**Remote-control tracked flail mower**

**Who needs it and why**
- Road, drainage and parks authorities mow verges, embankments and orchards that are too steep for a ride-on machine.
- They buy by tender, so every figure below will be checked at acceptance.
- Volume: 300 machines a year.

**Transport and access**
- Fits a small plant trailer and a narrow field gate: at most 2,000 mm long and 1,050 mm wide.
- Passes under low branches: at most 850 mm high.
- At most 500 kg, ready to work.
- Nominal ground pressure at most 25 kPa.

**Mowing**
- Cuts at least 600 mm wide, in grass and in brambles with stems up to 15 mm.
- Cutting height adjustable by radio from 25 to 180 mm.
- The cutter follows dips 40 mm below the tracks.
- Flails can be changed with hand tools.

**Travel**
- 5 km/h on the level.
- Mows uphill at 2 km/h on 25° without a time limit, and climbs 35° for up to a minute.
- Does not tip when standing on a 40° slope, in any direction.

**Duty and environment**
- Works all day away from mains power and is replenished in the field within minutes.
- Rain, dust, wet grass and washing down.

**Must work with**
- The authorities' 2.4 GHz, ten-channel handsets.
- Depot test equipment: any circuit above 12 V is 48 V nominal.

**Safety**
- Emergency stop on the machine and from the handset, to ISO 13850. It stops travel, holds the machine on a 35° slope and takes the drive off the cutter.
- Thrown objects: ISO 17101-2.

## Design

**1. What the slope asks of the tracks**

I design for 450 kg, or 4,415 N, with a rolling resistance of 0.1. The track's cords run at 90 mm radius on the sprocket.

- 25° climb: 4,415 × (0.423 + 0.091) / 2 × 0.09 = 102 N m per sprocket.
- 35° climb: 4,415 × (0.574 + 0.082) / 2 × 0.09 = 130 N m.
- Skid turn on the level, friction 0.6: (0.6 × 4,415 × 770 / (4 × 692) + 221) × 0.09 = 86 N m.

So I need over 100 N m continuously and about 200 N m for a short turn on a slope.

**2. Where the energy comes from**

The rotor is sized for 20 N m at 3,600 rpm, which is 7.5 kW. Six hours of that from lead batteries is 45 kWh. At 240 Wh per 6.2 kg battery, that weighs over 1,100 kg, so an all-battery machine loses. An 8.8 kW air-cooled diesel refuels in minutes.

The rotor is driven mechanically. An electric one would draw 157 A at 48 V and need 7.5 kW of generator on top of the 4 kW fitted. Travel is electric. A hydrostatic drive would take each climbing peak straight from an engine that the rotor already loads, while four 12 V, 20 Ah batteries in series can cover it.

**3. Raised sprockets, low weight at the tail**

Each track runs over four wheels and a sprocket 276 mm above the ground. The reducer, which reaches 60 mm below its output, then stands above the deck. At axle height, 104 mm, it would hang 44 mm off the ground. The price is a short wrap of about 54° on the sprocket, so one or two teeth carry the pull.

The tracks are 150 mm wide on a 770 mm wheelbase: 4,415 / (2 × 0.15 × 0.77) = 19 kPa. The head hangs in front, so that it cuts its strip before the tracks flatten it. The 48 V batteries sit 207 mm behind the rear axle against its weight.

**4. Track drive**

- Motor: 6.4 N m through 20:1 at 94% gives 120 N m up to 75 rpm, or 2.5 km/h. Peak is 240 N m for a minute.
- Field weakening to 3,600 rpm gives 180 rpm at the sprocket, or 6.1 km/h.
- Shaft: 25 mm, C45. Counting only the 21 mm left under the keyseat, 240 N m gives 132 MPa in shear. Bending by the track's pull and fatigue at the keyseat's notch still have to be worked out.
- The shaft's outer end runs in a UCF205 bearing on the outer track plate, so the reducer does not carry the sprocket overhung.
- Holding 35° takes 4,415 × 0.574 / 2 × 0.09 / 20 = 5.7 N m at each motor's spring brake. No brake rating is set yet; the order has to ask for more than that.

**5. Power to a head that moves**

Two clutch belts run from the engine to a front gearbox. The head's arms turn on trunnions of that gearbox, concentric with its output shaft. The toothed belt to the head therefore keeps its length at every lift angle.

The gearbox has two 17-tooth pinions with a 31-tooth gear between them. A single gear pair would reverse the rotor. With three, the flails sweep forward at the bottom, toward the chain curtain. All pulley pairs are 1:1, so the rotor turns at engine speed.

The clutch is a 110 mm idler on the belts' slack run. Its spring presses with (145 − 84) × 4.4 = 268 N and follows the belts as they stretch. A self-locking worm motor moves it through 66° at 30° a second, so release takes 2.2 s. Belt slip is meant to protect against overload; the torque at which it starts must be compared with what the toothed belt bears.

**6. Rotor and cut**

Sixteen pairs of Y blades stand 41 mm apart. Their tips reach 25 mm to each side, so the cut is 15 × 41 + 50 = 665 mm without gaps. Neighbours stand at least 90° apart round the tube, so overlapping tips do not meet while they are flung out. At 128 mm radius the tips run at 48 m/s. Each blade has two ground edges and can be turned round; one M10 bolt holds a pair.

**7. Lift that can float**

An electric spindle would hold the head rigid. A hydraulic cylinder can be opened to the tank on both sides, so the head rides on its skids. With a 40 mm bore and 22 mm rod it pulls 876 mm² × 10 MPa = 8.8 kN. At its shortest lever, 135 mm, that gives 1,180 N m. The head, estimated at 80 kg, needs about 80 × 9.81 × 0.384 = 301 N m with its centre near the rotor.

**8. Frame, cage and covers**

The deck is a folded 4 mm pan. Two 40 mm box tubes run from flange to flange, so the track frames brace each other and not the bare sheet. A 12 mm nose plate leads the head's moment into the front tube. The cage is 30 mm tube with 25 mm hoops; the high hoop clears the engine by about 59 mm.

**9. Making 300 a year**

- Plates, covers and boxes: laser cut and folded, with no press tools. S235 for frames, S355 where loads concentrate, DC01 for covers.
- Gearbox halves and track wheels: sand-cast grey iron, 600 and 2,400 a year. Both halves are the same piece, so there is one pattern.
- Gears: 42CrMo4, one piece with their shafts, hobbed, induction hardened and ground.
- Shafts, pins and axles: turned C45.
- Cage: bent tube, notched and welded.
- Rotor: welded, then turned true at its journals and balanced in two planes.
- Lift arms and tower: dowel holes reamed together, which keeps the toothed belt's shafts parallel.
- Bought: engine, generator, gearmotors, hydraulics, batteries, belts, pulleys, bearings and rubber tracks.

**10. Cables and hoses**

The control box has 18 glands, all in its walls, so the lid lifts off free. Main leads run along the deck's right side. The 48 V side has a 150 A terminal fuse and a 125 A breaker that is reset from outside. Two hoses hang in loops between the power pack and the cylinder's left side. The head carries no wiring.

**11. Order of assembly**

1. Weld and coat chassis, cage, head and guard; weld and balance the rotor.
2. Mount engine and generator. Fit gearmotors, sprockets, wheels and tracks; close with the outer plates and tension.
3. Build the gearbox between its cheeks on the bench and bolt it in.
4. Fit clutch belts, guards, batteries and rear panel.
5. Build the head, bolt it to its arms, fit the toothed belt and pin the cylinder.
6. Bolt on the cage, then power pack, clutch motor and control box.
7. Fit covers and hood, fill, pair the radio and test every stop.

For service, the hood comes off with six screws, and the belt hood lifts off with the cross shaft in place.

**12. Check against the brief**

- Length: met, about 1,780 mm. Width: met, 937 mm over casing bolts and guard ends. Height: met, 755 mm.
- Mass: not shown yet. 450 kg is the design figure, against 500 kg; pieces, fuel, oil, spikes and rotor brake have to be added up, and the machine weighed. Ground pressure: met, 19 kPa.
- Cutting width: met, 665 mm. Cutting height: met, 21 to 200 mm. Dips: 46 mm on plain tracks; to be checked with the spikes, which may lift the machine by no more than 6 mm where hard ground keeps them from sinking in.
- Brambles of 15 mm: to be tested.
- Flail change with hand tools: met, one M10 bolt and lock nut to a pair.
- 5 km/h: met, 6.1 km/h.
- 25° and 35° climbs: torque met, 102 against 120 N m and 130 against 240 N m. Grip on wet grass and the engine's oil supply at these angles are to be tested. On 35° the grip is missed by the sum: it takes tan 35° = 0.70, and the friction of 0.6 from section 1 holds only to 31°. The tracks need steel spikes, whose grip has to be measured on wet grass; they will mark turf and paving.
- Tipping at 40°: to be tested. The mass centre is estimated 305 mm behind the front axle and 300 mm high, which gives 45° facing downhill.
- All day away from mains: met, by refuelling; on 25° the sprockets take about 1.3 kW, and the generator gives 4 kW.
- 48 V: met, four 12 V batteries in series; every other circuit is nominally 12 V or less. Handset: band and channels met; pairing with the authorities' sets is to be tested.
- Emergency stop: the machine's button drops the contactor, closes the brakes, releases the clutch and stops the engine. Holding on 35° is missed for the same lack of grip; once that is mended it is to be tested, as are the handset's stop and conformity with ISO 13850. The rotor has no brake and coasts to rest, so someone who walks up after a stop can reach moving flails. It needs a brake that closes once the clutch is released; its torque and the run-down time have to be worked out and tested, and it takes room and adds some weight.
- Thrown objects, rain, dust, wet grass and washing: to be tested.

Trade-offs I accept:

- The tracks are 842 mm wide outside and the cut 665 mm, so each track rolls about 88 mm of uncut growth, and passes have to overlap.
- Climbing takes power from the cut: 25° at 2 km/h needs about 1.3 kW at the sprockets.
- Nothing measures the head's angle; the operator judges the height by eye.
- A head and its two arms stay a numbered set.
- The cage wards off branches but is no rollover frame. The full weight on the middle of the high hoop would give 4,415 × 496 / 4 / 906 = 604 MPa, far beyond S235.

To the buyer: the model that follows still has plain rubber tracks and a rotor without a brake. Both have to be put right and tested before I release the machine.

design.py (build123d, millimetres) builds the pieces and their assembly, and ends with product, the parts list, where each made piece names the folder of its shop programs. Its other words: bodies: what moves as one, the first standing still; joins: how the copies of a body hold; joints: a tree, each at 0 in the pose drawn; stops: copies that meet at the end of a range; loops: pins that close a linkage; couples: gears, screws, belts and cables; rolls: how it runs on the floor; springs: their two ends; cables: drawn only; order: each copy with the way it comes from, and how far; show: about six seconds of the product at work; along: threaded on before the wire is fixed; yearly: how many are made in a year; spec: the ratings, loads, sizes and flows of such a product; drives: what moves each axis; tools: tool points with their payload; tolerances: datums, sizes and fits that matter, by piece. Part 1 of 5:

FILE: design.py
"""Remote-control tracked flail mower. x forward, y to the left, z up; the origin is on the floor under the rear idler."""
from collections import defaultdict
from contextlib import contextmanager
from functools import cache
from math import acos, atan2, cos, degrees, hypot, radians, sin, sqrt, tan

from build123d import *


X, Y, Z = Vector(1, 0, 0), Vector(0, 1, 0), Vector(0, 0, 1)
RIGHT, LEFT = -1, 1
SIDES = {RIGHT: "right", LEFT: "left"}
CLEAR = {3: 3.4, 4: 4.5, 5: 5.5, 6: 6.6, 8: 9, 10: 11, 12: 13.5, 16: 17}  # clearance holes, ISO 273
PITCH = {3: 0.5, 4: 0.7, 5: 0.8, 6: 1, 8: 1.25, 10: 1.5, 12: 1.75, 16: 2}
CLINCH = {4: (5.4, 7.9, 2), 6: (8.7, 11, 4)}  # self-clinching nuts: hole, body, height
SEAM = 0.5  # gap of a welded sheet seam
EDGE_BREAK, EDGE_LEAST = 0.3, 20  # small laser-cut pieces are tumbled and large blanks brushed; the break is drawn on those that a hand meets, and edge=0 gives them as cut
SHAFT_D, PULLEY_BORE, PULLEY_HUB, END_BOLT, END_WASHER = 25, 20, 23, 8, (8.4, 32, 3)  # an end bolt draws each pulley against a shoulder
KEY_SECTIONS = {20: (6, 6, 3.5, 2.8), 25: (8, 7, 4, 3.3)}  # DIN 6885 A by the shaft's diameter: width, height, depths of seat and keyway
KEYS = {"Key": (SHAFT_D, 63), "Engine key": (SHAFT_D, 40), "Pulley key": (PULLEY_BORE, 18)}  # shaft and length
TAP_DEEP, DRILL_DEEP, TAP_DRILL = 2, 2.75, {4: 3.3, 5: 4.2, 6: 5, 8: 6.8, 10: 8.5, 12: 10.2}  # blind holes, in thread diameters
SLIP, TIGHT = 0.02, 0.02  # off a shaft for a sliding seat, on it for a pressed one
UCF_BOLTS, UCF_SQUARE, UCF_FLANGE, UCF_HIGH, UCF_RING, UCF_SCREW = 70, 95, 13, 27, (1.7, 35.8), 31.5  # flange bearing UCF205

# Chassis
DECK_X, DECK_Y, DECK_Z, DECK_LOW, DECK_T = (-200, 832), 254, 189, 136, 4
DECK_HOLE = (DECK_X[1], -30, 152)
MEMBER, MEMBER_X, MEMBER_L, MEMBER_RELIEF = (40, 3), (140, 650), 2 * (DECK_Y - DECK_T) - SEAM, 5
BED_RAIL, BED_RAIL_X, BED_RAIL_Y = (30, 2), (-95, 735), 75
OUTRIGGER_L = 95  # of the rails' tube
RAIL_NOTCH, RAIL_NOTCH_D = (584, 256), 114  # the released idler dips into it
BED_T, NOSE_X, NOSE_Y, NOSE_T = 10, (670, 823), 245, 12
BED_Z = DECK_Z + BED_RAIL[0] + BED_T
BED = [(-95, -95, 8), (505, -95, 8), (505, 130, 8), (225, 130, 8), (205, 160, 8), (-95, 160, 8)]

# Tracks
TRACK_Y, TRACK_W, LINKS, CARCASS, LUG_H, CORD = 346, 150, 37, 16, 20, 6
GUIDE_GAP, GUIDE_W, GUIDE_H = 24, 56, 22
WHEEL_R, WHEEL_W, WHEEL_GAP, WHEEL_WEB, HUB_R = 68, 94, 59, 8, 31
AXLE_Z = WHEEL_R + CARCASS + LUG_H
AXLES = [(x, AXLE_Z) for x in (0, 268, 530, 770)]
TIE = (453, 231)
SPROCKET, SPROCKET_R, TEETH, TOOTH_H, SPROCKET_T, SPROCKET_HUB = (315, 276), 84, 10, 11, 18, 70
INNER_T, OUTER_Y, OUTER_T, OUTER_LIP = 6, 398, 4, 14
INNER_Y = DECK_Y + INNER_T
AXLE_D, AXLE_COLLAR, AXLE_THREAD, AXLE_END, SPACER = 20, 26, 16, (34, 32), (28, 3.5)
WHEEL_BEARING, SHAFT_BEARING = (20, 47, 14), (25, 52, 15)  # 6204 and 6205
FLOAT, WELD_PLAY = 0.1, 0.3  # between an outer ring and its shoulder; in a cut hole that a hub is welded into
SLOT_L, YOKE_X, YOKE_T, TENSION_OUT, TENSION_LUG_X, TENSION_LUG_T = 50, 735, 4, 16.5, 672, 8
INNER_PLATE = [(-45, 70, 10), (815, 70, 10), (815, 140, 10), (560, 186), (385, 345, 20), (245, 345, 20), (100, 186), (-45, 186, 10)]
OUTER_PLATE = [(-22, 68), (810, 68), (810, 152), (385, 316), (344, 332), (325, 339), (305, 339), (286, 331), (245, 308), (-22, 155)]
OUTER_SLOTS, OUTER_SLOT, OUTER_WINDOW, OUTER_HOLE = [(x, 145) for x in (145, 465, 641)], (30, 48), ((307, 183), 124, 48), (171, 230)
REDUCER_Y, REDUCER_W, REDUCER_PCD, MOTOR_UP, MOTOR_D = 190, 88, 85, 50, 110  # size 50 hypoid reducer
SPROCKET_HUB_Y, HUB_SCREW_AT = 291, 16
SPROCKET_SHAFT = (REDUCER_Y - REDUCER_W / 2, DECK_Y, SPROCKET_HUB_Y, OUTER_Y + 2)  # ends and collar
SPROCKET_COLLAR = 32

# Cage
TUBE_D, TUBE_WALL, TUBE_BEND, RAIL_Y, COPE = 30, 2.5, 60, 248, 30.2
FOOT_T, FOOT_L, FOOT_Y, FOOT_BOLT_Y, FOOT_X = 4, 74, (200, 259), 215, (-150, 785)
KNEE, TOP_SLOPE, FRONT_SLOPE, REAR_SLOPE, TOP_RUN, RAIL_START = (740, 580), 17, 65, 30, 474, 700
CROSS_AT, STAY_Z, STAY_KNEE, STAY_LOW = 433, 440, 300, 228
HOOP_D, HOOP_BEND, HIGH_HOOP, HIGH_HOOP_AT, LOW_HOOP = 25, 50, (44, 742), 118, (-278, 582)
TAB_T, TAB_L, TAB_W, TAB_HOLE = 6, 22, 24, 14
TRAY_X, TRAY_T, TRAY_LIP = (348, 722), 4, 22
TRAY_Z = STAY_Z + TRAY_T / 2
SCREEN_T, MESH_T, MESH_PITCH, MESH_HOLE, SCREEN_TAIL, SCREEN_TOE = 2, 1, 7, 5, 368, 790
SCREEN_WINDOWS = [[(458, 404), (645, 316), (618, 404)], [(661, 311), (697, 294), (808, 346), (781, 404), (634, 404)],
                  [(716, 285), (792, 248), (824, 248), (841, 272), (814, 331)]]
SCREEN_SCREWS = [(430, 413), (626, 414), (790, 414), (575, 339), (739, 260), (841, 243)]

# Covers and hood: s runs back along the top rail from its knee
SKIN_T, SKIN_UP, COVER_IN, COVER_STRIP, COVER_OUT, COVER_DROP = 1.5, 3, 264, 290, 343, 38
COVER_TOP_S, COVER_EDGE_S, COVER_FRONT, COVER_FACE = 474, (106, 448), 175, 118
COVER_SEAM, COVER_TAIL, COVER_NOTCH, COVER_SEAM_LOW, COVER_HEEL, COVER_RISE = 170, 476, (285, 481), 45, (-80, 301), 45
COVER_WINDOWS = [[(124, 9), (262, 9), (236, 56), (48, 56)], [(278, 9), (433, 9), (452, 56), (252, 56)]]
MESH_SCREWS = [(112, 9), (270, 9), (441, 9), (32, 56), (244, 56), (460, 56)]
COVER_TABS, COVER_REAR_TAB, KEY_SWITCH_S, COVER_HOLE = (45, 360), 380, 125, 7
HOOD_Y, HOOD_RUN, HOOD_FRONT, HOOD_PEAK, HOOD_NOTCH = 232, 385, 108, (646, 112, 661), (67, 105, 149)
HOOD_TABS, HOOD_FRONT_TAB, VENTS, VENT_S, VENT_PITCH, VENT_W, VENT_MARGIN = (44, 326), 52, 10, 66, 26.5, 13, 14
LEVER_PIVOT, LEVER_W, LEVER_LUG_T = (160, 25), 26, 5
LEVER_HEEL, LEVER_SWING, LEVER_CABLE = (173.6, 21), 30, (144, 29)
LEVER = [LEVER_HEEL, (169, 32), (150, 35), (104, 37), (55, 27), (15, 24), (-27, 10), (-30, 4), (10, 16), (40, 16), (45, 15), (60, 15), (110, 19), (160, 19)]

# Engine, generator and clutch
CRANK, PTO_Y, PTO_D, ENGINE_FEET = (51, BED_Z + 135), -30, 30, [(x, y) for x in (-125, 125) for y in (20, 170)]
GENERATOR, GENERATOR_Y, GENERATOR_FEET = (384, BED_Z + 118), -25, [(x, y) for x in (-100, 100) for y in (25, 135)]
ENGINE_SLOT, GENERATOR_SLOT = (8, 20), (15, 20)  # how far each slides forward and back, for long, short and worn belts
PULLEY_R, SIDE_PULLEY_R, GROOVE_PITCH, GROOVE_EDGE, BELT_W = 65.5, 59, 15, 10, 12.7  # SPA grooves on pitch diameters of 125 and 112
WEDGE_BELT_H, CLUTCH_BELT_H = 10, 8  # sections SPA and A
DRIVE_PULLEY_Y, CHARGE_BELT_Y, TWIN_W, KEEPERS, KEEPER_TUBE = -62, -47, 35, [(20, z) for z in (-74, 74)], (12, 1.5)
ENGINE_GUARD = [(-30, 235), (-30, 418), (4, 452), (100, 452), (515, 420), (515, 192), (415, 192), (400, 235)]
ENGINE_GUARD_Y, ENGINE_GUARD_DEEP, ENGINE_GUARD_LUG = -104, 71, 470
IDLER_R, IDLER_W, IDLER_SLEEVE = 55, 42, 46  # a flat idler on the back of section A is 108 across at least
ROCKER, ROCKER_IDLER, ROCKER_TAIL, ROCKER_Y, ROCKER_T, ROCKER_HUB = (680, 240), (596, 289), (756, 238), -107, 8, (26, 24)
CLUTCH, CLUTCH_ARM, CLUTCH_ANGLE, CLUTCH_SWING, ROD_END_W, ROD_Y = (713, 500), 42, -50, 66, 8, -127
ROCKER_SWING, ROD_SWING = (-14, 21), (-2, 72)
SPRING_WIRE, SPRING_D, SPRING_COILS, SPRING_FREE, SPRING_FITTED = 2.8, 22, 20, 145, 84  # 4.4 N/mm: 270 N with new belts, 190 N on its stop
SPRING_FOLLOWS, SPRING_YIELDS, SWIVEL_D, STEM_D, THICK_WASHER = 18, 6, 22, 8, (8.4, 21, 4)  # the link's travel for long and for short belts
COWL_X, COWL_Z, COWL_Y, COWL_FLANGE_X, COWL_STUDS, COWL_STUD_D = (695, 829.5), (255, 405), -100, 722, [(815, z) for z in (269, 391)], 12
PIN_D, CLIP_D, CLIP_W = 16, 12, 1.35  # pins with E-clips DIN 6799 12

# Front gearbox and lift
# Two pinions and a gear between them: the teeth run at 8 m/s, and the rotor turns as the engine does, its flails forward at the bottom toward the chains
PIVOT, MODULE, PINION_TEETH, GEAR_TEETH, GEAR_W, GEAR_SHOULDER, BACKLASH = (878, 330), 2.5, 17, 31, 30, 31, 0.15
GEAR_GAP = MODULE * (PINION_TEETH + GEAR_TEETH)
INPUT, MIDDLE = ((PIVOT[0] - gap, PIVOT[1]) for gap in (GEAR_GAP, GEAR_GAP / 2))
CASE_R, CASE_ROOM, CASE_DEEP, CASE_BACK, CASE_W, CASE_HUB, CASE_BOSS, CASE_PCR, DRAFT = 72, 65, 20, 28, 50, 76, 24, 79, 2
TRUNNION_D, TRUNNION, SEAL = 64, (64, 80), (40, 7)
CASE_BOLTS = [(x + way * CASE_PCR * cos(radians(a)), CASE_PCR * sin(radians(a))) for x, way in ((0, 1), (-GEAR_GAP, -1)) for a in (-50, 0, 50)]
CASE_CLAMPS, CASE_DOWELS, CASE_PLUG = [(-GEAR_GAP / 2, y) for y in (-61, 61)], [(-GEAR_GAP / 2 + 17, y) for y in (-65, 65)], (-172, 22)
CASE_PAD, CASE_PAD_TOP, CASE_PORT, CASE_CAP, CASE_RELIEF = (30, 24), 74, (-8, 11), 45, 38  # pad of the radial plug; blind boss of the middle shaft
CHEEK_T, CHEEK_OUT, CHEEK_TOP, CHEEK_BOLT_Y, CHEEK_FOOT, CHEEK_SHELF = 6, 96, 422, 76, (745, 822), (735, 830)
CHEEK_FOOT_T, CHEEK_SHELF_T, CHEEK_BACK = 15, 12, 648
CHEEK_FOOT_X, SADDLE_X, SADDLE_T, SADDLE_BOLT_X = (762, 805), (728, 835), 12, (750, 815)
ARM_Y, ARM_T, ARM_HUB, BUSH_D, BUSH_FLANGE = 67, 12, 46, 72, 80
RAM_FOOT, RAM_EYE_W, RAM_LUG_T, RAM_D, RAM_BORE, ROD_D, RAM_BARREL = (780, 490), 36, 8, 50, 40, 22, (30, 190)
LIFT_DOWN, LIFT_LEVEL, LIFT_UP = 25, 17, 11

# Head: u forward and w up from the rotor's axis, with the skids level
HEAD_TILT, HEAD_PIVOT, CROSS, RAM_EYE = 19, (-332, 193), (-149, 173), (-118, 305)
HEAD_Y, SIDE_T, SHELL_T, SHELL_R, SHELL_FLAT, SHELL_LOW, LIP_W = 352, 6, 3, 167, 69, -45, 66
SIDE_Y = HEAD_Y + SIDE_T
SIDE_PLATE = [(-170, -45), (-150, -64), (128, -64), (208, 12), (208, 62), (178, 62), (70, 170), (-70, 170), (-170, 70)]
SIDE_HOLES, ROTOR_NOTCH = [(60, 143), (76, 121), (109, 87), (127, 68)], 44
POST_BOLTS, SKID_BOLTS, LIP_BOLT, LIP_TOP_BOLT = [(-18, 144), (20, 144)], [(-130, -50), (115, -50), (179, 14)], (194, 44), (195, 335)
LIP_U, LIP_T, LIP_LOW, CHAINS, CHAIN_PITCH, CHAIN_W = (180, 238), 3, 40, 28, 25.5, 52
LINK_WIRE, LINK_L, LINK_W, CHAIN_LINKS = 4, 26, 8.5, 5
SKID_T, RUNNER_T, RUNNER_W, RUNNER_LOW, RUNNER_FLAT, RUNNER_HEEL, RUNNER_TOE, RUNNER_NOSE = 4, 5, 35, -147, (-60, 28), (110, 42), (140, 46), 76
SKID_TOP = [(200, -8), (188, 27), (168, 27), (73, -72), (-89, -72), (-117, -37), (-172, -37), (-170, -70)]
GUARD_FOOT, GUARD_LEAN, GUARD_H, GUARD_Y, GUARD_T, GUARD_SLOT, GUARD_GRID = (144, 182), 6, 122, 377, 2.5, (52, 13), (92, 27, 8, 4)
BAR_D, BAR_WALL, BAR_BEND, BAR_Y, BAR_TURN, BAR_END, BAR_AT, POST_T = 20, 2, 60, 372, 80, 32, (1, 116), 4
TOWER_T, TOWER_FRONT, TOWER_TOP, TOWER_CAP_T, TOWER_BACK = 6, -76, 256, 10, -205
TOWER_WEB_U, TOWER_WEB_H, TOWER_WEB_PLAY, TOWER_DRAIN = -162, 85, 0.2, 20  # front face, height and play of the web between the flanks, and the drain in its foot
ARM_BOLTS, ARM_TOOLING = [(-184, 236), (-104, 236), (-184, 108)], [(-255, 225), (-255, 140)]
ARM_DOWELS, ARM_DOWEL, TOWER_ACCESS = [(-144, 240), (-188, 136)], (8, 18), 24
BEAM = (100, 3, 20)  # width, wall and height
TIMING_R, TIMING_TEETH, TIMING_Y, TIMING_W, TIMING_BELT = 42.6, 34, 107, 36, (30, 3)  # 34-8M-30 pulleys
TIMING_IDLER, TIMING_IDLER_R, TIMING_IDLER_W, TIMING_SLOT = (-243, 136), 38, 38, (98, 144)  # on the back of the slack run
STAND_Y, STAND_T, SLEEVE, SLEEVE_Y, HOOD_BOLTS = 150, 12, (42, 2.5), 202, [(-196, 210), (-102, 204)]
SIDE_PULLEY_Y, CASING_Y, CASING_R, CASING_T, PILLARS, PILLAR_D = 405, (363, 480), 70, 2, [(74, 20), (154, 20)], 16
SIDE_IDLER, SIDE_IDLER_R, IDLER_SLOT, CASING_LOBE = (120, -83), 48, (-45, -98), 56  # grooved, inside the slack run
ROTOR_D, ROTOR_WALL, ROTOR_Y, ROTOR_END, STUB_D, STUB_IN = 76, 5, 335, (12, 4), 30, 315
STUB_COLLAR, STUB_PLAY, STUB_STOCK = 36, 3, 1  # the shoulders stay clear of the bearings; the stock is turned off after welding
WEIGHT, WEIGHT_Y = (24, 6, 12), 320  # balance weights: width, height, length
FLAIL_R, FLAIL_PITCH, FLAIL_TURNS = 60, 41, [0, 180, 90, 270, 180, 0, 270, 90] * 2  # each half balances itself
FLAIL_SWING = 104  # a resting blade falls so far before it lies on the tube
BLADE_T, BLADE_W, BLADE_SHANK, BLADE_TIP, BLADE_ANGLE, BLADE_BEND, BLADE_BEVEL, BLADE_LAND = 4, 38, 34, 40, 32, 12, 30, 0.5
FLAIL_BUSH, FLAIL_BUSH_L, FLAIL_BORE, FLAIL_GAP, FLAIL_LUG_T, FLAIL_LUG_R = 16, 10, 10.2, 10.5, 5, 16

# Electrics and hydraulics
BATTERY, BATTERY_X, STARTER, STARTER_AT = (77, 181, 170), -207, (175, 87, 155), (654, -184)  # the 48 V row lies low at the tail, against the weight of the head
CLAMP_BAR, BATTERY_BAR_X, BATTERY_BOLT_Y, STARTER_BAR_X, STARTER_BOLT_Y = (30, 15, 2), -180, 164, 612, 51
PAN_H, PAN_PLAY, LINER_T, CLAMP_END = 20, 1.5, 2, 10
BOX_X, BOX_Y, BOX_H, LID_H, LID_SCREWS, BOX_BOLTS = (360, 552), 190, 100, 22, (400, 535), [(x, y) for x in (385, 536) for y in (-172, 172)]
PACK, PACK_BOLTS, CLUTCH_FEET, SERVO, SERVO_FEET = (661, 97, 50), (-48, 48), [(-82, -31), (-30, -31)], (650, -185), (-33, 33)
BOX_FLOOR = TRAY_Z + SKIN_T
MODULES = {  # middle, size, stud spacing along x
    "Motor controller": ([(466, -150), (466, 150)], (84, 66, 45), 100), "Current sensor": ([(402, -20)], (36, 30, 45), 52), "Contactor": ([(402, 45)], (36, 46, 62), 52),
    "Converter": ([(505, 75)], (36, 74, 40), 52), "Receiver": ([(505, 2)], (36, 60, 22), 52)}
BOARD_CORNER = 3
BOARD, BOARD_T, BOARD_AT, BOARD_HOLES, STANDOFF = (110, 72), 1.6, (492, -70), [(x, y) for x in (-50, 50) for y in (-31, 31)], 8
GLAND_SIZES = {12: (15, 6.5, 22), 16: (19, 10, 25)}  # by the thread: flats, bore, height
GLAND_LOW, GLAND_MID, GLAND_HIGH = (TRAY_Z + z for z in (32, 51, 68))
GLAND_WALLS = [  # the way out, and a gland for each cable: place along the wall, height, thread
    (-X, {"right motor": (-170, GLAND_LOW, 16), "minus": (-138, GLAND_LOW, 16), "plus": (-106, GLAND_LOW, 16), "stop": (-122, GLAND_HIGH, 12), "sensor": (-14, GLAND_LOW, 12),
          "engine": (12, GLAND_HIGH, 12), "generator plus": (45, GLAND_LOW, 16), "generator minus": (122, GLAND_LOW, 16), "left motor": (170, GLAND_LOW, 16)}),
    (X, {"clutch": (-118, GLAND_HIGH, 12), "servo": (-20, GLAND_MID, 12), "pack plus": (45, GLAND_MID, 12), "valves": (97, GLAND_HIGH, 12), "pack minus": (124, GLAND_LOW, 12)}),
    (-Y, {"board plus": (498, GLAND_MID + 8, 12), "board minus": (524, GLAND_MID + 8, 12)}), (Y, {"aerial": (470, GLAND_HIGH, 12), "key": (496, GLAND_HIGH, 12)})]
BOWDEN_HOLE, GOVERNOR, THROTTLE_SWING = 10, (126, 20, 48), (-20, 40)
PLUGS = {"key": (-32, -27), "clutch": (-12, -27), "engine": (10, -27), "supply": (32, -27), "contactor": (-32, 27), "receiver": (-12, 27), "valves": (10, 27), "stop": (32, 27)}
PANEL_X, PANEL_Y, PANEL_TOP, PANEL_T, PANEL_LUG_X = (-306, -110), 182, 425, 2, -154  # the rear panel covers the batteries
STOP_AT, DISPLAY_AT, BREAKER_AT, BREAKER, BREAKER_SCREWS, TOGGLE = (-240, 0), (-240, 80), (-235, -105), (48, 74, 34), (-45, 45), (16, 28)
LUG, LUG_HOLES = (88, 30, 8), (-30, 30)  # welded upright on the deck: length, height, thickness
AERIAL_X = -40


# ---------------------------------------------------------------- Tools of the trade

def way2(angle):
    """A direction in the side view, up from +x."""
    return Vector(cos(radians(angle)), 0, sin(radians(angle)))


def at3(point, y=0):
    return Vector(point[0], y, point[1])


def along(at, way, x=None):
    """A place whose z runs along way."""
    way = Vector(way)
    return Location(Plane(at, x_dir=x or (X if abs(way.normalized().X) < 1e-6 else Y if abs(way.normalized().Y) < 1e-6 else way.cross(Z)), z_dir=way))


def upright(y, thick, side=LEFT):
    """The place of a plate that is drawn in the side view and lies from y outward on that side."""
    return along((0, y + thick if side == LEFT else -y, 0), -Y)


def outline(corners):
    """A face from corners (x, y) or (x, y, radius)."""
    face = Face(Wire.make_polygon([c[:2] for c in corners]))
    for x, y, radius in (c for c in corners if len(c) == 3):
        face = face.fillet_2d(radius, [face.vertices().sort_by_distance((x, y, 0))[0]])
    return face if face.normal_at().Z > 0 else -face


def holes(points, d):
    with Locations(*points):
        Circle(d / 2, mode=Mode.SUBTRACT)


def rod(at, way, d, length, mode=Mode.ADD):
    with Locations(along(at, way)):
        Cylinder(d / 2, length, align=(Align.CENTER, Align.CENTER, Align.MIN), mode=mode)


def bore(at, way, d, depth):
    rod(at, way, d, depth, Mode.SUBTRACT)


def block(xs, ys, zs, radius=0, about=Axis.Z, mode=Mode.ADD):
    solid = Solid.make_box(xs[1] - xs[0], ys[1] - ys[0], zs[1] - zs[0], Plane((xs[0], ys[0], zs[0])))
    add(solid.fillet(radius, solid.edges().filter_by(about) if about else solid.edges()) if radius else solid, mode=mode)


def spin(profile, mode=Mode.ADD):
    """Revolves corners (radius, z) or (radius, z, fillet) about z."""
    revolve(Plane.XZ * outline(profile), Axis.Z, mode=mode)


def stepped(steps, chamfer_by=1):
    """The profile of a shaft from steps (diameter, from, to), chamfered at each edge that stands out."""
    points = [(0, steps[0][1])]
    for i, (d, low, high) in enumerate(steps):
        before, after = steps[i - 1][0] if i else 0, steps[i + 1][0] if i + 1 < len(steps) else 0
        cut = [min(chamfer_by if not other else 0.4, (d - other) / 4) if other < d else 0 for other in (before, after)]
        points += [(d / 2 - cut[0], low), (d / 2, low + cut[0])] if cut[0] else [(d / 2, low)]
        points += [(d / 2, high - cut[1]), (d / 2 - cut[1], high)] if cut[1] else [(d / 2, high)]
    return points + [(0, steps[-1][2])]


def ring(inside, outside, low, high, c=0.5):
    a, b = inside / 2, outside / 2
    return [(a + c, low), (b - c, low), (b, low + c), (b, high - c), (b - c, high), (a + c, high), (a, high - c), (a, low + c)]


def keyseat(key, z):
    d, length = KEYS[key]
    wide, high, deep, _ = KEY_SECTIONS[d]
    with Locations(along((d / 2 - deep, 0, z), X, Z)):
        add(Solid.extrude(Face(Wire(slot_edges(length, wide))), Z * high), mode=Mode.SUBTRACT)


def tapped(at, way, d):
    bore(at, way, d, TAP_DEEP * d)
    bore(at, way, TAP_DRILL[d], DRILL_DEEP * d)


def slot_edges(length, width):
    a, r = (length - width) / 2, width / 2
    return [Edge.make_line((-a, -r), (a, -r)), Edge.make_three_point_arc((a, -r), (a + r, 0), (a, r)),
            Edge.make_line((a, r), (-a, r)), Edge.make_three_point_arc((-a, r), (-a - r, 0), (-a, -r))]


def keyway(d, low, high):
    wide, _, _, deep = KEY_SECTIONS[d]
    block((0, d / 2 + deep), (-wide / 2, wide / 2), (low, high), mode=Mode.SUBTRACT)


def square(size, middle=(0, 0), turn=0):
    return [(middle[0] + size / sqrt(2) * cos(radians(turn + a)), middle[1] + size / sqrt(2) * sin(radians(turn + a))) for a in (45, 135, 225, 315)]


def break_edges(plate, edge, least=EDGE_LEAST, open_holes=(), seams=()):
    """Chamfers the plate that is being built, on both faces: cut edges longer than least, large holes and the open holes, but not the roots of the seams."""
    normals = defaultdict(list)
    for face in plate.faces():
        for rim in face.edges():
            if rim.is_closed:
                wanted = rim.radius > least or any((rim.arc_center - p).length < least for p in open_holes)
            else:
                wanted = rim.length > least and all(rim.distance_to(p) > 2 * SEAM for p in seams)
            if wanted:
                normals[rim].append(face.normal_at(rim @ 0.5))
    if edge:
        chamfer([rim for rim, pair in normals.items() if abs(pair[0].dot(pair[-1])) < 0.01], edge)


def break_openings(skin, edge):
    """Chamfers the windows and vents of the skin that is being built, on both faces."""
    if edge:
        chamfer([rim for face in skin.faces() for opening in face.inner_wires() for rim in opening.edges() if not rim.is_closed], edge)


def normal_of(points):
    return sum((a.cross(b) for a, b in zip(points, points[1:] + points[:1])), Vector()).normalized()


def fold(facets, thick, radius, out, keep=None, edge=0):
    """Bent sheet from the facets of its outer face. Each facet is bent off the first one before it that shares an edge; other shared edges are open seams.
    out: the side that the first facet shows; keep: the facets of this piece, if the others belong to its neighbour; edge: the break of the cut edges."""
    facets = [[Vector(p) for p in facet] for facet in facets]
    keep = list(keep or range(len(facets)))
    name = lambda a, b: tuple(round(v, 2) + 0 for v in (*a, *b))
    sides = lambda facet: list(zip(facet, facet[1:] + facet[:1]))
    owner, parent = {}, {}
    for i, facet in enumerate(facets):
        if any(name(a, b) in owner for a, b in sides(facet)) if i else normal_of(facet).dot(Vector(out)) < 0:
            facet.reverse()
        parent[i] = min((owner[name(b, a)][0] for a, b in sides(facet) if name(b, a) in owner and owner[name(b, a)][0] in keep), default=None)
        owner.update({name(a, b): (i, k) for k, (a, b) in enumerate(sides(facet))})
    normals, ends, bends, solids = [normal_of(facet) for facet in facets], {}, [], []
    for i in keep:
        edges, n, corners, cut = [], normals[i], [], []
        for k, (a, b) in enumerate(sides(facets[i])):
            run, back, bent, (j, other) = (b - a).normalized(), 0, False, owner.get(name(b, a), (None, None))
            if j is not None:
                angle, convex = acos(min(1, n.dot(normals[j]))), run.cross(normals[j]).dot(n) < 0
                bent = j in keep and (parent[i] == j or parent[j] == i)
                back = ((radius + thick * convex) if bent else thick * convex) * tan(angle / 2) + (0 if bent or j not in keep else SEAM / 2)
                if bent and parent[j] == i:
                    bends.append((i, k, j, other, run, angle, convex))
            edges.append((a, run, n.cross(run), back))
            cut += [k] * (not bent)
        for k, (a, run, inward, back) in enumerate(edges):
            _, run0, inward0, back0 = edges[k - 1]
            if run0.cross(run).length > 0.05:
                new = [a + inward * back + run * ((back0 - back * inward.dot(inward0)) / run.dot(inward0))]
            elif max(back, back0) > SEAM:  # a relief beside a flange that ends inside an edge
                deep, aside = inward * (max(back, back0) + thick * 0.6), (run if back0 > back else -run0) * (thick * 1.2)
                new = [a + inward * max(back, back0), a + deep, a + aside + deep, a + aside][::1 if back0 > back else -1]
            else:
                new = [a + inward * back]
            ends[i, k, 0], ends[i, (k - 1) % len(edges), 1] = new[-1], new[0]
            corners += new
        flat = Plane(corners[0], z_dir=n)
        solids.append(Solid.extrude(flat * outline([tuple(flat.to_local_coords(p))[:2] for p in corners]), -n * thick))
        if edge and cut:
            middles = [(ends[i, k, 0] + ends[i, k, 1]) / 2 - n * deep for k in cut for deep in (0, thick)]
            solids[-1] = solids[-1].chamfer(edge, None, [solids[-1].edges().sort_by_distance(p)[0] for p in middles])
    for i, k, j, other, run, angle, convex in bends:
        n, start = normals[i], ends[i, k, 0]
        low, high = max(0, (ends[j, other, 1] - start).dot(run)), min((ends[i, k, 1] - start).dot(run), (ends[j, other, 0] - start).dot(run))
        steps = [abs((ends[i, k, end] - ends[j, other, 1 - end]).dot(run)) for end in (0, 1)]
        crowded = [sum(any((p - corner).length < 0.01 for p in facets[m]) for m in keep) > 2 for corner in sides(facets[i])[k]]
        relief = [thick if crowd else 0.6 if 0.001 < step < 0.6 else 0 for crowd, step in zip(crowded, steps)]  # where bends meet
        a, b = start + run * (low + relief[0]), start + run * (high - relief[1])
        axis = Axis(a + n * (-radius - thick if convex else radius), n.cross(normals[j]))
        solids.append(Solid.revolve(Face(Wire.make_polygon([a, b, b - n * thick, a - n * thick])), degrees(angle), axis))
    add(solids[0].fuse(*solids[1:], tol=1e-4).clean() if len(solids) > 1 else solids[0])


def bent_edges(corners, radius):
    """Straights through the corners, joined by bends."""
    edges, last = [], corners[0]
    for a, b, c in zip(corners, corners[1:], corners[2:]):
        into, onward = (b - a).normalized(), (c - b).normalized()
        back = radius * tan(radians(into.get_angle(onward)) / 2)
        edges += [Edge.make_line(last, b - into * back), Edge.make_tangent_arc(b - into * back, into, b + onward * back)]
        last = b + onward * back
    return edges + [Edge.make_line(last, corners[-1])]


def bent_tube(corners, radius, d, wall):
    start = Plane(corners[0], z_dir=corners[1] - corners[0])
    sweep(Face(Wire.make_circle(d / 2, start), [Wire.make_circle(d / 2 - wall, start)]), Wire(bent_edges(corners, radius)))


def wrap(wheels):
    """A band round wheels (x, y, radius), anticlockwise; a negative radius runs on its back. Gives straights and arcs."""
    normals = []
    for (x0, y0, r0), (x1, y1, r1) in zip(wheels, wheels[1:] + wheels[:1]):
        normals.append(atan2(y1 - y0, x1 - x0) - acos((r0 - r1) / hypot(x1 - x0, y1 - y0)))
    out = lambda a: Vector(cos(a), sin(a))
    edges = []
    for i, (x, y, r) in enumerate(wheels):
        a, b, (x1, y1, r1) = normals[i - 1], normals[i], wheels[(i + 1) % len(wheels)]
        edges += [Edge.make_tangent_arc(Vector(x, y) + out(a) * r, Z.cross(out(a)), Vector(x, y) + out(b) * r),
                  Edge.make_line(Vector(x, y) + out(b) * r, Vector(x1, y1) + out(b) * r1)]
    return edges


def band(wheels, section):
    """Lays a section (outward, across) round the wheels."""
    solids = []
    for edge in wrap(wheels):
        face = Plane(edge @ 0, x_dir=(edge % 0).cross(Z), z_dir=-(edge % 0)) * outline(section)
        if edge.geom_type == GeomType.LINE:
            solids.append(Solid.extrude(face, edge @ 1 - edge @ 0))
        else:
            solids.append(Solid.revolve(face, degrees(edge.length / edge.radius), Axis(edge.arc_center, (edge @ 0 - edge.arc_center).cross(edge % 0))))
    add(solids[0].fuse(*solids[1:], tol=1e-4).clean())


def inside(point, corners, margin):
    return all(((b[0] - a[0]) * (point[1] - a[1]) - (b[1] - a[1]) * (point[0] - a[0])) / hypot(b[0] - a[0], b[1] - a[1]) > margin
               for a, b in zip(corners, corners[1:] + corners[:1]))


def wire_mesh(corners, windows, screws, d):
    """Wire mesh, with its openings drawn where the windows show them"""
    xs, ys = [c[0] for c in corners], [c[1] for c in corners]
    grid = [(x, y) for x in range(int(min(xs)), int(max(xs)), MESH_PITCH) for y in range(int(min(ys)) + 2, int(max(ys)), MESH_PITCH)]
    opens = [p for p in grid if any(inside(p, w, 0) for w in windows) and all(hypot(p[0] - x, p[1] - y) > d + 4 for x, y in screws)]
    opening, hole = Face.make_rect(MESH_HOLE, MESH_HOLE), Face(Wire.make_circle(d / 2))
    return Solid.extrude(outline(corners).cut(*[opening.moved(Pos(*p)) for p in opens], *[hole.moved(Pos(*p)) for p in screws]), Z * MESH_T)


# ---------------------------------------------------------------- Places that follow from the sizes

BACK, DOWN, REAR = way2(180 - TOP_SLOPE), way2(-FRONT_SLOPE), way2(180 + REAR_SLOPE)  # the three runs of a side rail
TOP_N, FRONT_N, REAR_N = way2(90 - TOP_SLOPE), way2(90 - FRONT_SLOPE), way2(90 + REAR_SLOPE)
RAIL_KNEE = at3(KNEE)
RAIL_APEX = RAIL_KNEE + BACK * TOP_RUN
RAIL_LOW = DECK_Z + FOOT_T + TUBE_D / 2
on_front = lambda z: RAIL_KNEE + DOWN * ((z - KNEE[1]) / DOWN.Z)
on_rear = lambda x: RAIL_APEX + REAR * ((x - RAIL_APEX.X) / REAR.X)
RAIL = [at3((RAIL_START, RAIL_LOW)), on_front(RAIL_LOW), RAIL_KNEE, RAIL_APEX, on_rear(FOOT_X[0]), at3((FOOT_X[0], DECK_Z + FOOT_T))]
SKIN_KNEE = RAIL_KNEE + (TOP_N + FRONT_N) * (SKIN_UP / (1 + TOP_N.dot(FRONT_N)))
HEAD = Pos(at3(PIVOT)) * Rot(0, -HEAD_TILT, 0) * Pos(-at3(HEAD_PIVOT))
in_head = lambda point, y=0: (HEAD * Pos(at3(point, y))).position
HEAD_U, HEAD_W = way2(HEAD_TILT), way2(90 + HEAD_TILT)
CROSS_GAP, CROSS_ANGLE = hypot(*CROSS), degrees(atan2(CROSS[1], CROSS[0]))
in_casing = lambda a, b: (lambda p: (p.X, p.Z))(way2(CROSS_ANGLE) * a + way2(CROSS_ANGLE - 90) * b)
GUARD_UP, GUARD_N = way2(90 - GUARD_LEAN), way2(-GUARD_LEAN)
on_guard = lambda v, n: at3(GUARD_FOOT) + GUARD_UP * v + GUARD_N * n
RAM_WAY = in_head(RAM_EYE) - at3(RAM_FOOT)
CLUTCH_PIN = (lambda p: (p.X, p.Z))(at3(CLUTCH) + way2(CLUTCH_ANGLE) * CLUTCH_ARM)
LINK_WAY = at3(CLUTCH_PIN) - at3(ROCKER_TAIL)
CASING = [(0, 0, CASING_R), (CROSS_GAP, 0, CASING_R), (SIDE_IDLER[0], IDLER_SLOT[1], CASING_LOBE)]  # its three round ends
TRACK_WHEELS = [(*AXLES[0], WHEEL_R), (*AXLES[-1], WHEEL_R), (*SPROCKET, SPROCKET_R)]
SHELL_DIAGONAL = SHELL_R + SHELL_FLAT  # w - u on the shell's upper rear facet


def ram_way(lift):
    """From the cylinder's foot to its eye, when the head is lifted by so many degrees."""
    return (in_head(RAM_EYE) - at3(PIVOT)).rotate(Axis.Y, -lift) + at3(PIVOT) - at3(RAM_FOOT)


ram_stroke = lambda lift: ram_way(lift).length - RAM_WAY.length
ram_swing = lambda lift: degrees(atan2(RAM_WAY.Z, RAM_WAY.X) - atan2(ram_way(lift).Z, ram_way(lift).X))


def coped(corners, short):
    """A tube's corners, with both ends drawn back from the axis of the tube that they sit on."""
    return [corners[0] + (corners[1] - corners[0]).normalized() * short, *corners[1:-1], corners[-1] + (corners[-2] - corners[-1]).normalized() * short]


def hoop(foot, crown):
    return [foot - Y * RAIL_Y, crown - Y * RAIL_Y, crown + Y * RAIL_Y, foot + Y * RAIL_Y]


LOW_HOOP_FOOT = RAIL_APEX + REAR * ((LOW_HOOP[1] - RAIL_APEX.Z) / REAR.Z)
CAGE_TUBES = {  # corners, the direction of the tube that each end is coped to, diameter and bend radius
    "stay": ([at3((FOOT_X[0], STAY_LOW)), at3((STAY_KNEE, STAY_Z)), on_front(STAY_Z)], (Z, DOWN), TUBE_D, TUBE_BEND),
    "high hoop": (hoop(on_rear(HIGH_HOOP_AT), at3(HIGH_HOOP)), (REAR, REAR), HOOP_D, HOOP_BEND),
    "low hoop": (hoop(LOW_HOOP_FOOT, at3(LOW_HOOP)), (REAR, REAR), HOOP_D, HOOP_BEND),
    "cross tube": ([RAIL_KNEE + BACK * CROSS_AT + Y * RAIL_Y * side for side in SIDES], (BACK, BACK), TUBE_D, TUBE_BEND)}
COPE_SHORT = 8


def cover_facets(side):
    """The outer face of a side cover: seven facets of its front piece, then four of its rear piece."""
    y = lambda width: Y * (side * width)
    low = lambda point: at3(point) + y(COVER_OUT)
    knee_in, knee_out = SKIN_KNEE + y(COVER_IN), SKIN_KNEE + y(COVER_STRIP)
    top_in, top_out = knee_in + BACK * COVER_TOP_S, knee_out + BACK * COVER_TOP_S
    toe_in, toe_out = knee_in + DOWN * COVER_FRONT, knee_out + DOWN * COVER_FRONT
    brow, crown = (SKIN_KNEE + BACK * s - TOP_N * COVER_DROP + y(COVER_OUT) for s in COVER_EDGE_S)
    chin, notch, heel = brow + DOWN * COVER_FACE, low(COVER_NOTCH), low(COVER_HEEL)
    seam_low = notch + (heel - notch).normalized() * COVER_SEAM_LOW
    nape, seam, tail = (crown + REAR * s for s in (8, COVER_SEAM, COVER_TAIL))
    rise = REAR_N * COVER_RISE + y(COVER_IN - COVER_OUT)
    notch_in = toe_in + (notch - chin) * 1.28
    heel_in = notch_in + (heel - notch) * 1.31
    across = (tail - heel).cross(Y)
    tail_in = tail + rise + REAR * ((heel_in - tail - rise).dot(across) / REAR.dot(across))
    return [[crown, nape, seam, seam_low, notch, chin, brow], [crown, brow, knee_out, top_out], [top_out, knee_out, knee_in, top_in],
            [brow, chin, toe_out, knee_out], [knee_out, toe_out, toe_in, knee_in], [chin, notch, notch_in, toe_in],
            [seam, nape, nape + rise - REAR * 5, seam + rise],
            [seam, tail, heel, seam_low], [seam, seam + rise, tail_in, tail], [tail, tail_in, heel_in, heel], [heel, heel_in, notch_in, notch, seam_low]]


def facet_plane(facet, origin, x, out):
    n = normal_of(facet)
    return Plane(origin, x_dir=x, z_dir=n if n.dot(out) > 0 else -n)


def mesh_plane(side):
    """The shoulder of a side cover: x is s, and y rises from its outer edge on the left and falls on the right."""
    return facet_plane(cover_facets(side)[1], SKIN_KNEE - TOP_N * COVER_DROP + Y * side * COVER_OUT, BACK, Z)


def hood_facets():
    knee, rear, chin, peak = ({side: p + Y * side * width for side in SIDES} for p, width in (
        (SKIN_KNEE, HOOD_Y), (SKIN_KNEE + BACK * HOOD_RUN, HOOD_Y), (SKIN_KNEE + DOWN * HOOD_FRONT, HOOD_Y), (at3(HOOD_PEAK[::2]), HOOD_PEAK[1])))
    notch = [SKIN_KNEE + DOWN * drop + Y * width for drop, width in (
        (HOOD_FRONT, -HOOD_NOTCH[2]), (HOOD_NOTCH[0], -HOOD_NOTCH[1]), (HOOD_NOTCH[0], HOOD_NOTCH[1]), (HOOD_FRONT, HOOD_NOTCH[2]))]
    return [[rear[RIGHT], peak[RIGHT], peak[LEFT], rear[LEFT]], [peak[RIGHT], knee[RIGHT], knee[LEFT], peak[LEFT]],
            [knee[RIGHT], chin[RIGHT], *notch, chin[LEFT], knee[LEFT]], *([rear[side], knee[side], peak[side]] for side in SIDES)]


def tab_place(on_axis, run, facet, toward):
    """The place of a tab's hole, under a facet that runs along a tube; x points away from the tube."""
    n = normal_of(facet)
    n = n if n.dot(run.cross(Y) * (1 if run.cross(Y).Z > 0 else -1)) > 0 else -n
    away = run.cross(n) * (1 if run.cross(n).dot(toward) > 0 else -1)
    top = (facet[0] - on_axis).dot(n) - SKIN_T
    miss = max(0, top - TAB_T, -top)
    return along(on_axis + n * top + away * (sqrt(TUBE_D ** 2 / 4 - miss ** 2) + TAB_HOLE), n, away)


def cover_tabs(side):
    facets, y = cover_facets(side), Y * side
    return [*(tab_place(RAIL_KNEE + BACK * s + y * RAIL_Y, BACK, facets[2], y) for s in COVER_TABS),
            tab_place(RAIL_APEX + REAR * COVER_REAR_TAB + y * RAIL_Y, REAR, facets[8], y)]


def hood_tabs(side):
    facets, y = hood_facets(), Y * side
    return [*(tab_place(RAIL_KNEE + BACK * s + y * RAIL_Y, BACK, facets[3 + (side == LEFT)], -y) for s in HOOD_TABS),
            tab_place(RAIL_KNEE + DOWN * HOOD_FRONT_TAB + y * RAIL_Y, DOWN, facets[2], -y)]


def pierce(place, d, deep=SKIN_T):
    with Locations(place):
        Cylinder(d / 2, 2 * deep + 1, mode=Mode.SUBTRACT)


KEY_SWITCH = along(SKIN_KNEE + BACK * KEY_SWITCH_S + Y * (COVER_IN + COVER_STRIP) / 2, TOP_N)
LEVER_HOLE = along(SKIN_KNEE + BACK * LEVER_CABLE[0] + Y * (RAIL_Y + LEVER_CABLE[1]), TOP_N)
FOOT_BOLTS = [(x + dx, side * FOOT_BOLT_Y) for x in FOOT_X for dx in (-25, 25) for side in SIDES]
CHEEK_BOLTS = [(x, side * CHEEK_BOLT_Y) for x in CHEEK_FOOT_X for side in SIDES]
SADDLE_BOLTS = [(x, side * CHEEK_BOLT_Y) for x in SADDLE_BOLT_X for side in SIDES]
STARTER_BOLTS = [(STARTER_BAR_X, STARTER_AT[1] + side * STARTER_BOLT_Y) for side in SIDES]
BATTERY_BOLTS = [(BATTERY_BAR_X, side * BATTERY_BOLT_Y) for side in SIDES]
ENGINE_BOLTS = [(CRANK[0] + x, PTO_Y + y) for x, y in ENGINE_FEET]
GENERATOR_BOLTS = [(GENERATOR[0] + x, GENERATOR_Y + y) for x, y in GENERATOR_FEET]
MODULE_STUDS = [(x + way * apart / 2, y) for middles, _, apart in MODULES.values() for x, y in middles for way in (-1, 1)]
CRANK_Y = ROD_Y + ROD_END_W / 2 + 1 + ROCKER_T
CLUTCH_FACE = CRANK_Y + 3
CLUTCH_BOLTS = [(CLUTCH[0] + x, CLUTCH_FACE + y) for x, y in CLUTCH_FEET]
TRAY_NUTS = CLUTCH_BOLTS + BOX_BOLTS + [(PACK[0] + x, PACK[1]) for x in PACK_BOLTS]
SERVO_SCREWS = [(SERVO[0] + x, SERVO[1]) for x in SERVO_FEET]
LUG_Z, LUG_BOLT_Z = DECK_Z + LUG[1] / 2, DECK_Z + 18
CHAIN_Y = [(i - (CHAINS - 1) / 2) * CHAIN_PITCH for i in range(CHAINS)]


# ---------------------------------------------------------------- Chassis

def make_deck(edge=EDGE_BREAK):
    (x0, x1), y, z = DECK_X, DECK_Y, DECK_Z
    top = [(x0, -y), (x1, -y), (x1, y), (x0, y)]
    with BuildPart() as deck:
        fold([[(*p, z) for p in top]] + [[(*a, z), (*b, z), (*b, DECK_LOW), (*a, DECK_LOW)] for a, b in zip(top, top[1:] + top[:1])], DECK_T, DECK_T, Z)
        for points, d in ((FOOT_BOLTS, CLEAR[8]), (STARTER_BOLTS + BATTERY_BOLTS, CLEAR[6]), (CHEEK_BOLTS, CLEAR[10])):
            for p in points:
                bore((*p, z), -Z, d, DECK_T)
        bore(DECK_HOLE, -X, CLEAR[8], DECK_T)
        break_edges(deck, edge, 3 * DECK_T, [DECK_HOLE])
    return deck.part


def make_nose_plate():
    """Welded under the deck, it leads the moment of the head into the front cross member"""
    with BuildPart() as plate:
        with BuildSketch():
            with Locations((sum(NOSE_X) / 2, 0)):
                RectangleRounded(NOSE_X[1] - NOSE_X[0], 2 * NOSE_Y, 5)
            holes(CHEEK_BOLTS, 10)
            holes(FOOT_BOLTS[4:], 8)
        extrude(amount=NOSE_T)
    return plate.part


def box_tube(size, wall, length, high=None):
    with BuildPart() as tube:
        with BuildSketch():
            RectangleRounded(size, high or size, 2 * wall)
            RectangleRounded(size - 2 * wall, (high or size) - 2 * wall, wall, mode=Mode.SUBTRACT)
        extrude(amount=length / 2, both=True)
    return tube


def round_tube(d, wall, length):
    with BuildPart() as tube:
        with BuildSketch():
            Circle(d / 2)
            Circle(d / 2 - wall, mode=Mode.SUBTRACT)
        extrude(amount=length)
    return tube.part


def make_cross_member():
    """It runs from flange to flange and is welded to both, so that the two track frames brace each other; its upper corners clear the deck's bends."""
    tube, top = box_tube(*MEMBER, MEMBER_L).part, MEMBER[0] / 2
    with BuildPart() as member:
        add(tube)
        with Locations(*[(0, top, side * MEMBER_L / 2) for side in SIDES]):
            Box(2 * MEMBER[0], 2 * MEMBER_RELIEF, 2 * MEMBER_RELIEF, mode=Mode.SUBTRACT)
    return member.part


def make_outrigger():
    """It carries the battery pan where that reaches past the deck."""
    return box_tube(*BED_RAIL, OUTRIGGER_L).part


NOTCH_AT = Vector(-BED_RAIL[0] / 2, RAIL_NOTCH[1] - DECK_Z - BED_RAIL[0] / 2, RAIL_NOTCH[0] - sum(BED_RAIL_X) / 2)


def make_bed_rail():
    tube = box_tube(*BED_RAIL, BED_RAIL_X[1] - BED_RAIL_X[0]).part
    with BuildPart() as rail:
        add(tube)
        bore(NOTCH_AT, X, RAIL_NOTCH_D, BED_RAIL[0])
    return rail.part


def make_panel_lug():
    length, high, thick = LUG
    with BuildPart() as lug:
        with BuildSketch():
            add(outline([(-length / 2, -high / 2), (length / 2, -high / 2), (length / 2, high / 2, 8), (-length / 2, high / 2, 8)]))
            holes([(x, LUG_BOLT_Z - LUG_Z) for x in LUG_HOLES], 8)
        extrude(amount=thick)
    return lug.part

def make_engine_guard():
    """It covers the pulleys of engine and generator, and slides with the engine"""
    face = [at3(p, ENGINE_GUARD_Y - SKIN_T) for p in ENGINE_GUARD]
    inward, (ahead, back) = Y * ENGINE_GUARD_DEEP, ENGINE_SLOT
    with BuildPart() as guard:
        fold([face] + [[face[i], face[i + 1], face[i + 1] + inward, face[i] + inward] for i in range(4)], SKIN_T, SKIN_T, -Y)
        with BuildSketch(Plane.XZ.offset(-ENGINE_GUARD_Y)):
            with Locations(*[(CRANK[0] + x, CRANK[1] + z) for x, z in KEEPERS]):
                Circle(CLEAR[8] / 2)
            link_between((ENGINE_GUARD_LUG + LUG_HOLES[0] - ahead, LUG_BOLT_Z), (ENGINE_GUARD_LUG + LUG_HOLES[0] + back, LUG_BOLT_Z), CLEAR[8])
        extrude(amount=SKIN_T, mode=Mode.SUBTRACT)
    return guard.part


KEEPER = (*KEEPER_TUBE, PTO_Y - ENGINE_GUARD_Y)


def make_belt_keeper():
    return round_tube(*KEEPER)


def make_engine_bed():
    with BuildPart() as bed:
        with BuildSketch():
            add(outline(BED))
            holes(ENGINE_BOLTS, 10)
            holes(GENERATOR_BOLTS, 8)
            with Locations((CRANK[0], 0), (GENERATOR[0], 0)):
                RectangleRounded(160, 100, 20, mode=Mode.SUBTRACT)
        extrude(amount=BED_T)
    return bed.part


def make_inner_plate(edge=EDGE_BREAK):
    with BuildPart() as plate:
        with BuildSketch():
            add(outline(INNER_PLATE))
            holes([*AXLES[:-1], TIE], CLEAR[16])
            with Locations(AXLES[-1]):
                SlotOverall(SLOT_L, CLEAR[16], mode=Mode.SUBTRACT)
            holes([SPROCKET], SPROCKET_COLLAR + 8)
            holes(square(REDUCER_PCD / sqrt(2), SPROCKET), CLEAR[8])
        extrude(amount=INNER_T)
        break_edges(plate, edge)
    return plate.part


# ---------------------------------------------------------------- Track units

def outer_plate(side, edge):
    face = [at3(p, side * OUTER_Y) for p in OUTER_PLATE]
    lip = Y * side * (OUTER_T + OUTER_LIP)
    with BuildPart() as plate:
        fold([face] + [[face[i], face[i + 1], face[i + 1] + lip, face[i] + lip] for i in (0, 2, 8)], OUTER_T, OUTER_T, -Y * side)
        with BuildSketch(Plane.XZ.offset(-side * OUTER_Y)):
            with Locations(*AXLES[:-1], TIE):
                Circle(CLEAR[16] / 2)
            with Locations(AXLES[-1]):
                SlotOverall(SLOT_L, CLEAR[16])
            with Locations(*OUTER_SLOTS):
                RectangleRounded(*OUTER_SLOT, 6)
            with Locations(OUTER_WINDOW[0]):
                RectangleRounded(*OUTER_WINDOW[1:], 5)
            with Locations(OUTER_HOLE):
                Circle(8)
            with Locations(SPROCKET):
                Circle(30)
            with Locations(*square(UCF_BOLTS, SPROCKET)):
                Circle(CLEAR[8] / 2)
        extrude(amount=OUTER_T, both=True, mode=Mode.SUBTRACT)
        break_edges(plate, edge)
    return plate.part


def make_outer_plate_right(edge=EDGE_BREAK):
    return outer_plate(RIGHT, edge)


def make_outer_plate_left(edge=EDGE_BREAK):
    return outer_plate(LEFT, edge)


AXLE_SEAT = TRACK_Y - WHEEL_W / 2 - INNER_Y
AXLE_SHOULDER = OUTER_Y - INNER_Y - 1  # short of the outer plate, so that the nut clamps inner rings and spacers as one stack
AXLE_STEPS = [(AXLE_THREAD, -AXLE_END[0], 0), (AXLE_COLLAR, 0, AXLE_SEAT), (AXLE_D - SLIP, AXLE_SEAT, AXLE_SHOULDER), (AXLE_THREAD, AXLE_SHOULDER, OUTER_Y - INNER_Y + AXLE_END[1])]
WHEEL_SPACER, BEARING_SPACER, TIE_SPACER = ((*SPACER, length) for length in (OUTER_Y - TRACK_Y - WHEEL_W / 2, WHEEL_W - 2 * WHEEL_BEARING[2], OUTER_Y - TRACK_Y + WHEEL_W / 2))


def make_axle():
    with BuildPart() as axle:
        spin(stepped(AXLE_STEPS))
    return axle.part


def make_wheel_spacer():
    return round_tube(*WHEEL_SPACER)


def make_bearing_spacer():
    return round_tube(*BEARING_SPACER)


def make_tie_spacer():
    return round_tube(*TIE_SPACER)


WHEEL_BORE, WHEEL_HOLES, WHEEL_SEAT = 40, (6, 46, 16), (WHEEL_BEARING[1] - 0.025, WHEEL_W / 2 - WHEEL_BEARING[2] - FLOAT)


def wheel_half(stock=0):
    """The outside of half a wheel, from the hub's end to the middle of the groove."""
    web, end = WHEEL_GAP / 2 + WHEEL_WEB, WHEEL_W / 2 + stock
    return [(HUB_R - 1 - stock / 8, end), (HUB_R, web, 3), (WHEEL_R - 9, web, 3), (WHEEL_R - 8 + stock / 8, end), (WHEEL_R + stock, end),
            (WHEEL_R + stock * 1.2, WHEEL_GAP / 2), (HUB_R, WHEEL_GAP / 2, 5)]


def mirrored(half):
    return half + [(p[0], -p[1], *p[2:]) for p in reversed(half)]


def make_track_wheel():
    r, seat, end = WHEEL_SEAT[0] / 2, WHEEL_SEAT[1], WHEEL_W / 2
    with BuildPart() as wheel:
        spin(mirrored([(WHEEL_BORE / 2, seat), (r, seat), (r, end - 0.6), (r + 0.6, end)] + wheel_half()))
        with PolarLocations(WHEEL_HOLES[1], WHEEL_HOLES[0]):
            Cylinder(WHEEL_HOLES[2] / 2, WHEEL_W, mode=Mode.SUBTRACT)
    return wheel.part


SPROCKET_BOSS, SPROCKET_HOLES = 52, (5, 55, 32)


def make_sprocket():
    """The toothed plate; it is welded to its hub."""
    with BuildPart() as sprocket:
        with BuildSketch():
            Circle(SPROCKET_R)
            with PolarLocations(SPROCKET_R, TEETH):
                add(outline([(-3, -13), (TOOTH_H, -6, 3), (TOOTH_H, 6, 3), (-3, 13)]))
            Circle((SPROCKET_BOSS + WELD_PLAY) / 2, mode=Mode.SUBTRACT)
            with PolarLocations(SPROCKET_HOLES[1], SPROCKET_HOLES[0]):
                Circle(SPROCKET_HOLES[2] / 2, mode=Mode.SUBTRACT)
        extrude(amount=SPROCKET_T)
    return sprocket.part


def make_sprocket_hub():
    with BuildPart() as hub:
        spin(ring(SHAFT_D, SPROCKET_BOSS, 0, SPROCKET_HUB))
        keyway(SHAFT_D, 0, SPROCKET_HUB)
        bore((0, 0, HUB_SCREW_AT), X, 8, SPROCKET_BOSS)  # a set screw locks the key
    return hub.part


def keyed_shaft(steps, seats):
    """An end that takes a pulley is tapped for its bolt."""
    with BuildPart() as shaft:
        spin(stepped(steps))
        for key, z in seats:
            keyseat(key, z)
        for end, way in tapped_ends(steps, seats):
            tapped((0, 0, end), -Z * way, END_BOLT)
    return shaft.part


def tapped_ends(steps, seats):
    return [(steps[-1][2], 1) if z > steps[-1][1] else (steps[0][1], -1) for key, z in seats if key != "Key"]


def pulley_seat(shoulder, way=1):
    """The step under a pulley; it is shorter than the hub, so that the washer bears on the hub."""
    return (PULLEY_BORE - SLIP, *sorted((shoulder, shoulder + way * (PULLEY_HUB - 1))))


def pulley_key(shoulder, way=1):
    return "Pulley key", shoulder + way * (PULLEY_HUB - 1) / 2


SEAT_D, JOURNAL_D, JOURNAL_END, STUB_STEP = SHAFT_D - SLIP, SHAFT_D + TIGHT / 2, CASE_DEEP + SHAFT_BEARING[2] + 1, SIDE_Y + UCF_RING[0] - STUB_PLAY
STUB = [(STUB_D, STUB_IN, ROTOR_Y + ROTOR_END[1]), (STUB_COLLAR, ROTOR_Y + ROTOR_END[1], STUB_STEP)]
geared = lambda teeth: [(JOURNAL_D, -JOURNAL_END, -CASE_DEEP), (GEAR_SHOULDER, -CASE_DEEP, -GEAR_W / 2), (MODULE * (teeth + 2), -GEAR_W / 2, GEAR_W / 2),
                        (GEAR_SHOULDER, GEAR_W / 2, CASE_DEEP), (JOURNAL_D, CASE_DEEP, JOURNAL_END)]
SHAFTS = {  # steps (diameter, from, to) and keys (name, middle), measured from the machine's middle
    "sprocket shaft": (list(zip((SEAT_D, SPROCKET_COLLAR, SEAT_D), SPROCKET_SHAFT, SPROCKET_SHAFT[1:])), [("Key", REDUCER_Y), ("Key", SPROCKET_HUB_Y + SPROCKET_HUB / 2)]),
    "cross shaft": ([pulley_seat(TIMING_Y + TIMING_W, -1), (SEAT_D, TIMING_Y + TIMING_W, SIDE_PULLEY_Y), pulley_seat(SIDE_PULLEY_Y)], [pulley_key(TIMING_Y + TIMING_W, -1), pulley_key(SIDE_PULLEY_Y)]),
    "idle stub": ([*STUB, (SEAT_D, STUB_STEP, SIDE_Y + UCF_RING[1] + 4)], []),
    "drive stub": ([*STUB, (SEAT_D, STUB_STEP, SIDE_PULLEY_Y), pulley_seat(SIDE_PULLEY_Y)], [pulley_key(SIDE_PULLEY_Y)]),
    "input shaft": ([*geared(PINION_TEETH), (SEAT_D, JOURNAL_END, -DRIVE_PULLEY_Y), pulley_seat(-DRIVE_PULLEY_Y)], [pulley_key(-DRIVE_PULLEY_Y)]),
    "gear": (geared(GEAR_TEETH), []),
    "output shaft": ([(SEAT_D, -TRUNNION[1] - 4, -JOURNAL_END), *geared(PINION_TEETH), (SEAT_D, JOURNAL_END, TIMING_Y), pulley_seat(TIMING_Y)], [pulley_key(TIMING_Y)])}


def make_sprocket_shaft():
    return keyed_shaft(*SHAFTS["sprocket shaft"])


def make_tension_yoke():
    """It lies on a track plate, with the axle through its hole."""
    back, half, high = YOKE_X - AXLES[-1][0], 15, TENSION_OUT + 12.5
    with BuildPart() as yoke:
        fold([[(back, -half, 0), (20, -half, 0), (20, half, 0), (back, half, 0)], [(back, -half, 0), (back, half, 0), (back, half, high), (back, -half, high)]],
             YOKE_T, YOKE_T, -Z)
        bore((0, 0, 0), Z, CLEAR[16], YOKE_T)
        bore((back, 0, TENSION_OUT), X, CLEAR[10], YOKE_T)
    return yoke.part


def make_tension_lug():
    with BuildPart() as lug:
        with BuildSketch():
            add(outline([(0, -15), (TENSION_OUT + 10, -15, 3), (TENSION_OUT + 10, 15, 3), (0, 15)]))
            with Locations((TENSION_OUT + 10, 0)):
                SlotCenterToCenter(20, CLEAR[10], mode=Mode.SUBTRACT)
        extrude(amount=TENSION_LUG_T)
    return lug.part


# ---------------------------------------------------------------- Cage

def make_side_rail():
    with BuildPart() as rail:
        bent_tube(RAIL, TUBE_BEND, TUBE_D, TUBE_WALL)
    return rail.part


def cage_tube(title):
    corners, ways, d, bend = CAGE_TUBES[title]
    with BuildPart() as tube:
        bent_tube(coped(corners, COPE_SHORT), bend, d, TUBE_WALL)
        for end, way in zip((corners[0], corners[-1]), ways):
            bore(end - way * 3 * TUBE_D, way, COPE, 6 * TUBE_D)
    return tube.part


def make_stay():
    return cage_tube("stay")


def make_high_hoop():
    return cage_tube("high hoop")


def make_low_hoop():
    return cage_tube("low hoop")


def make_cross_tube():
    return cage_tube("cross tube")
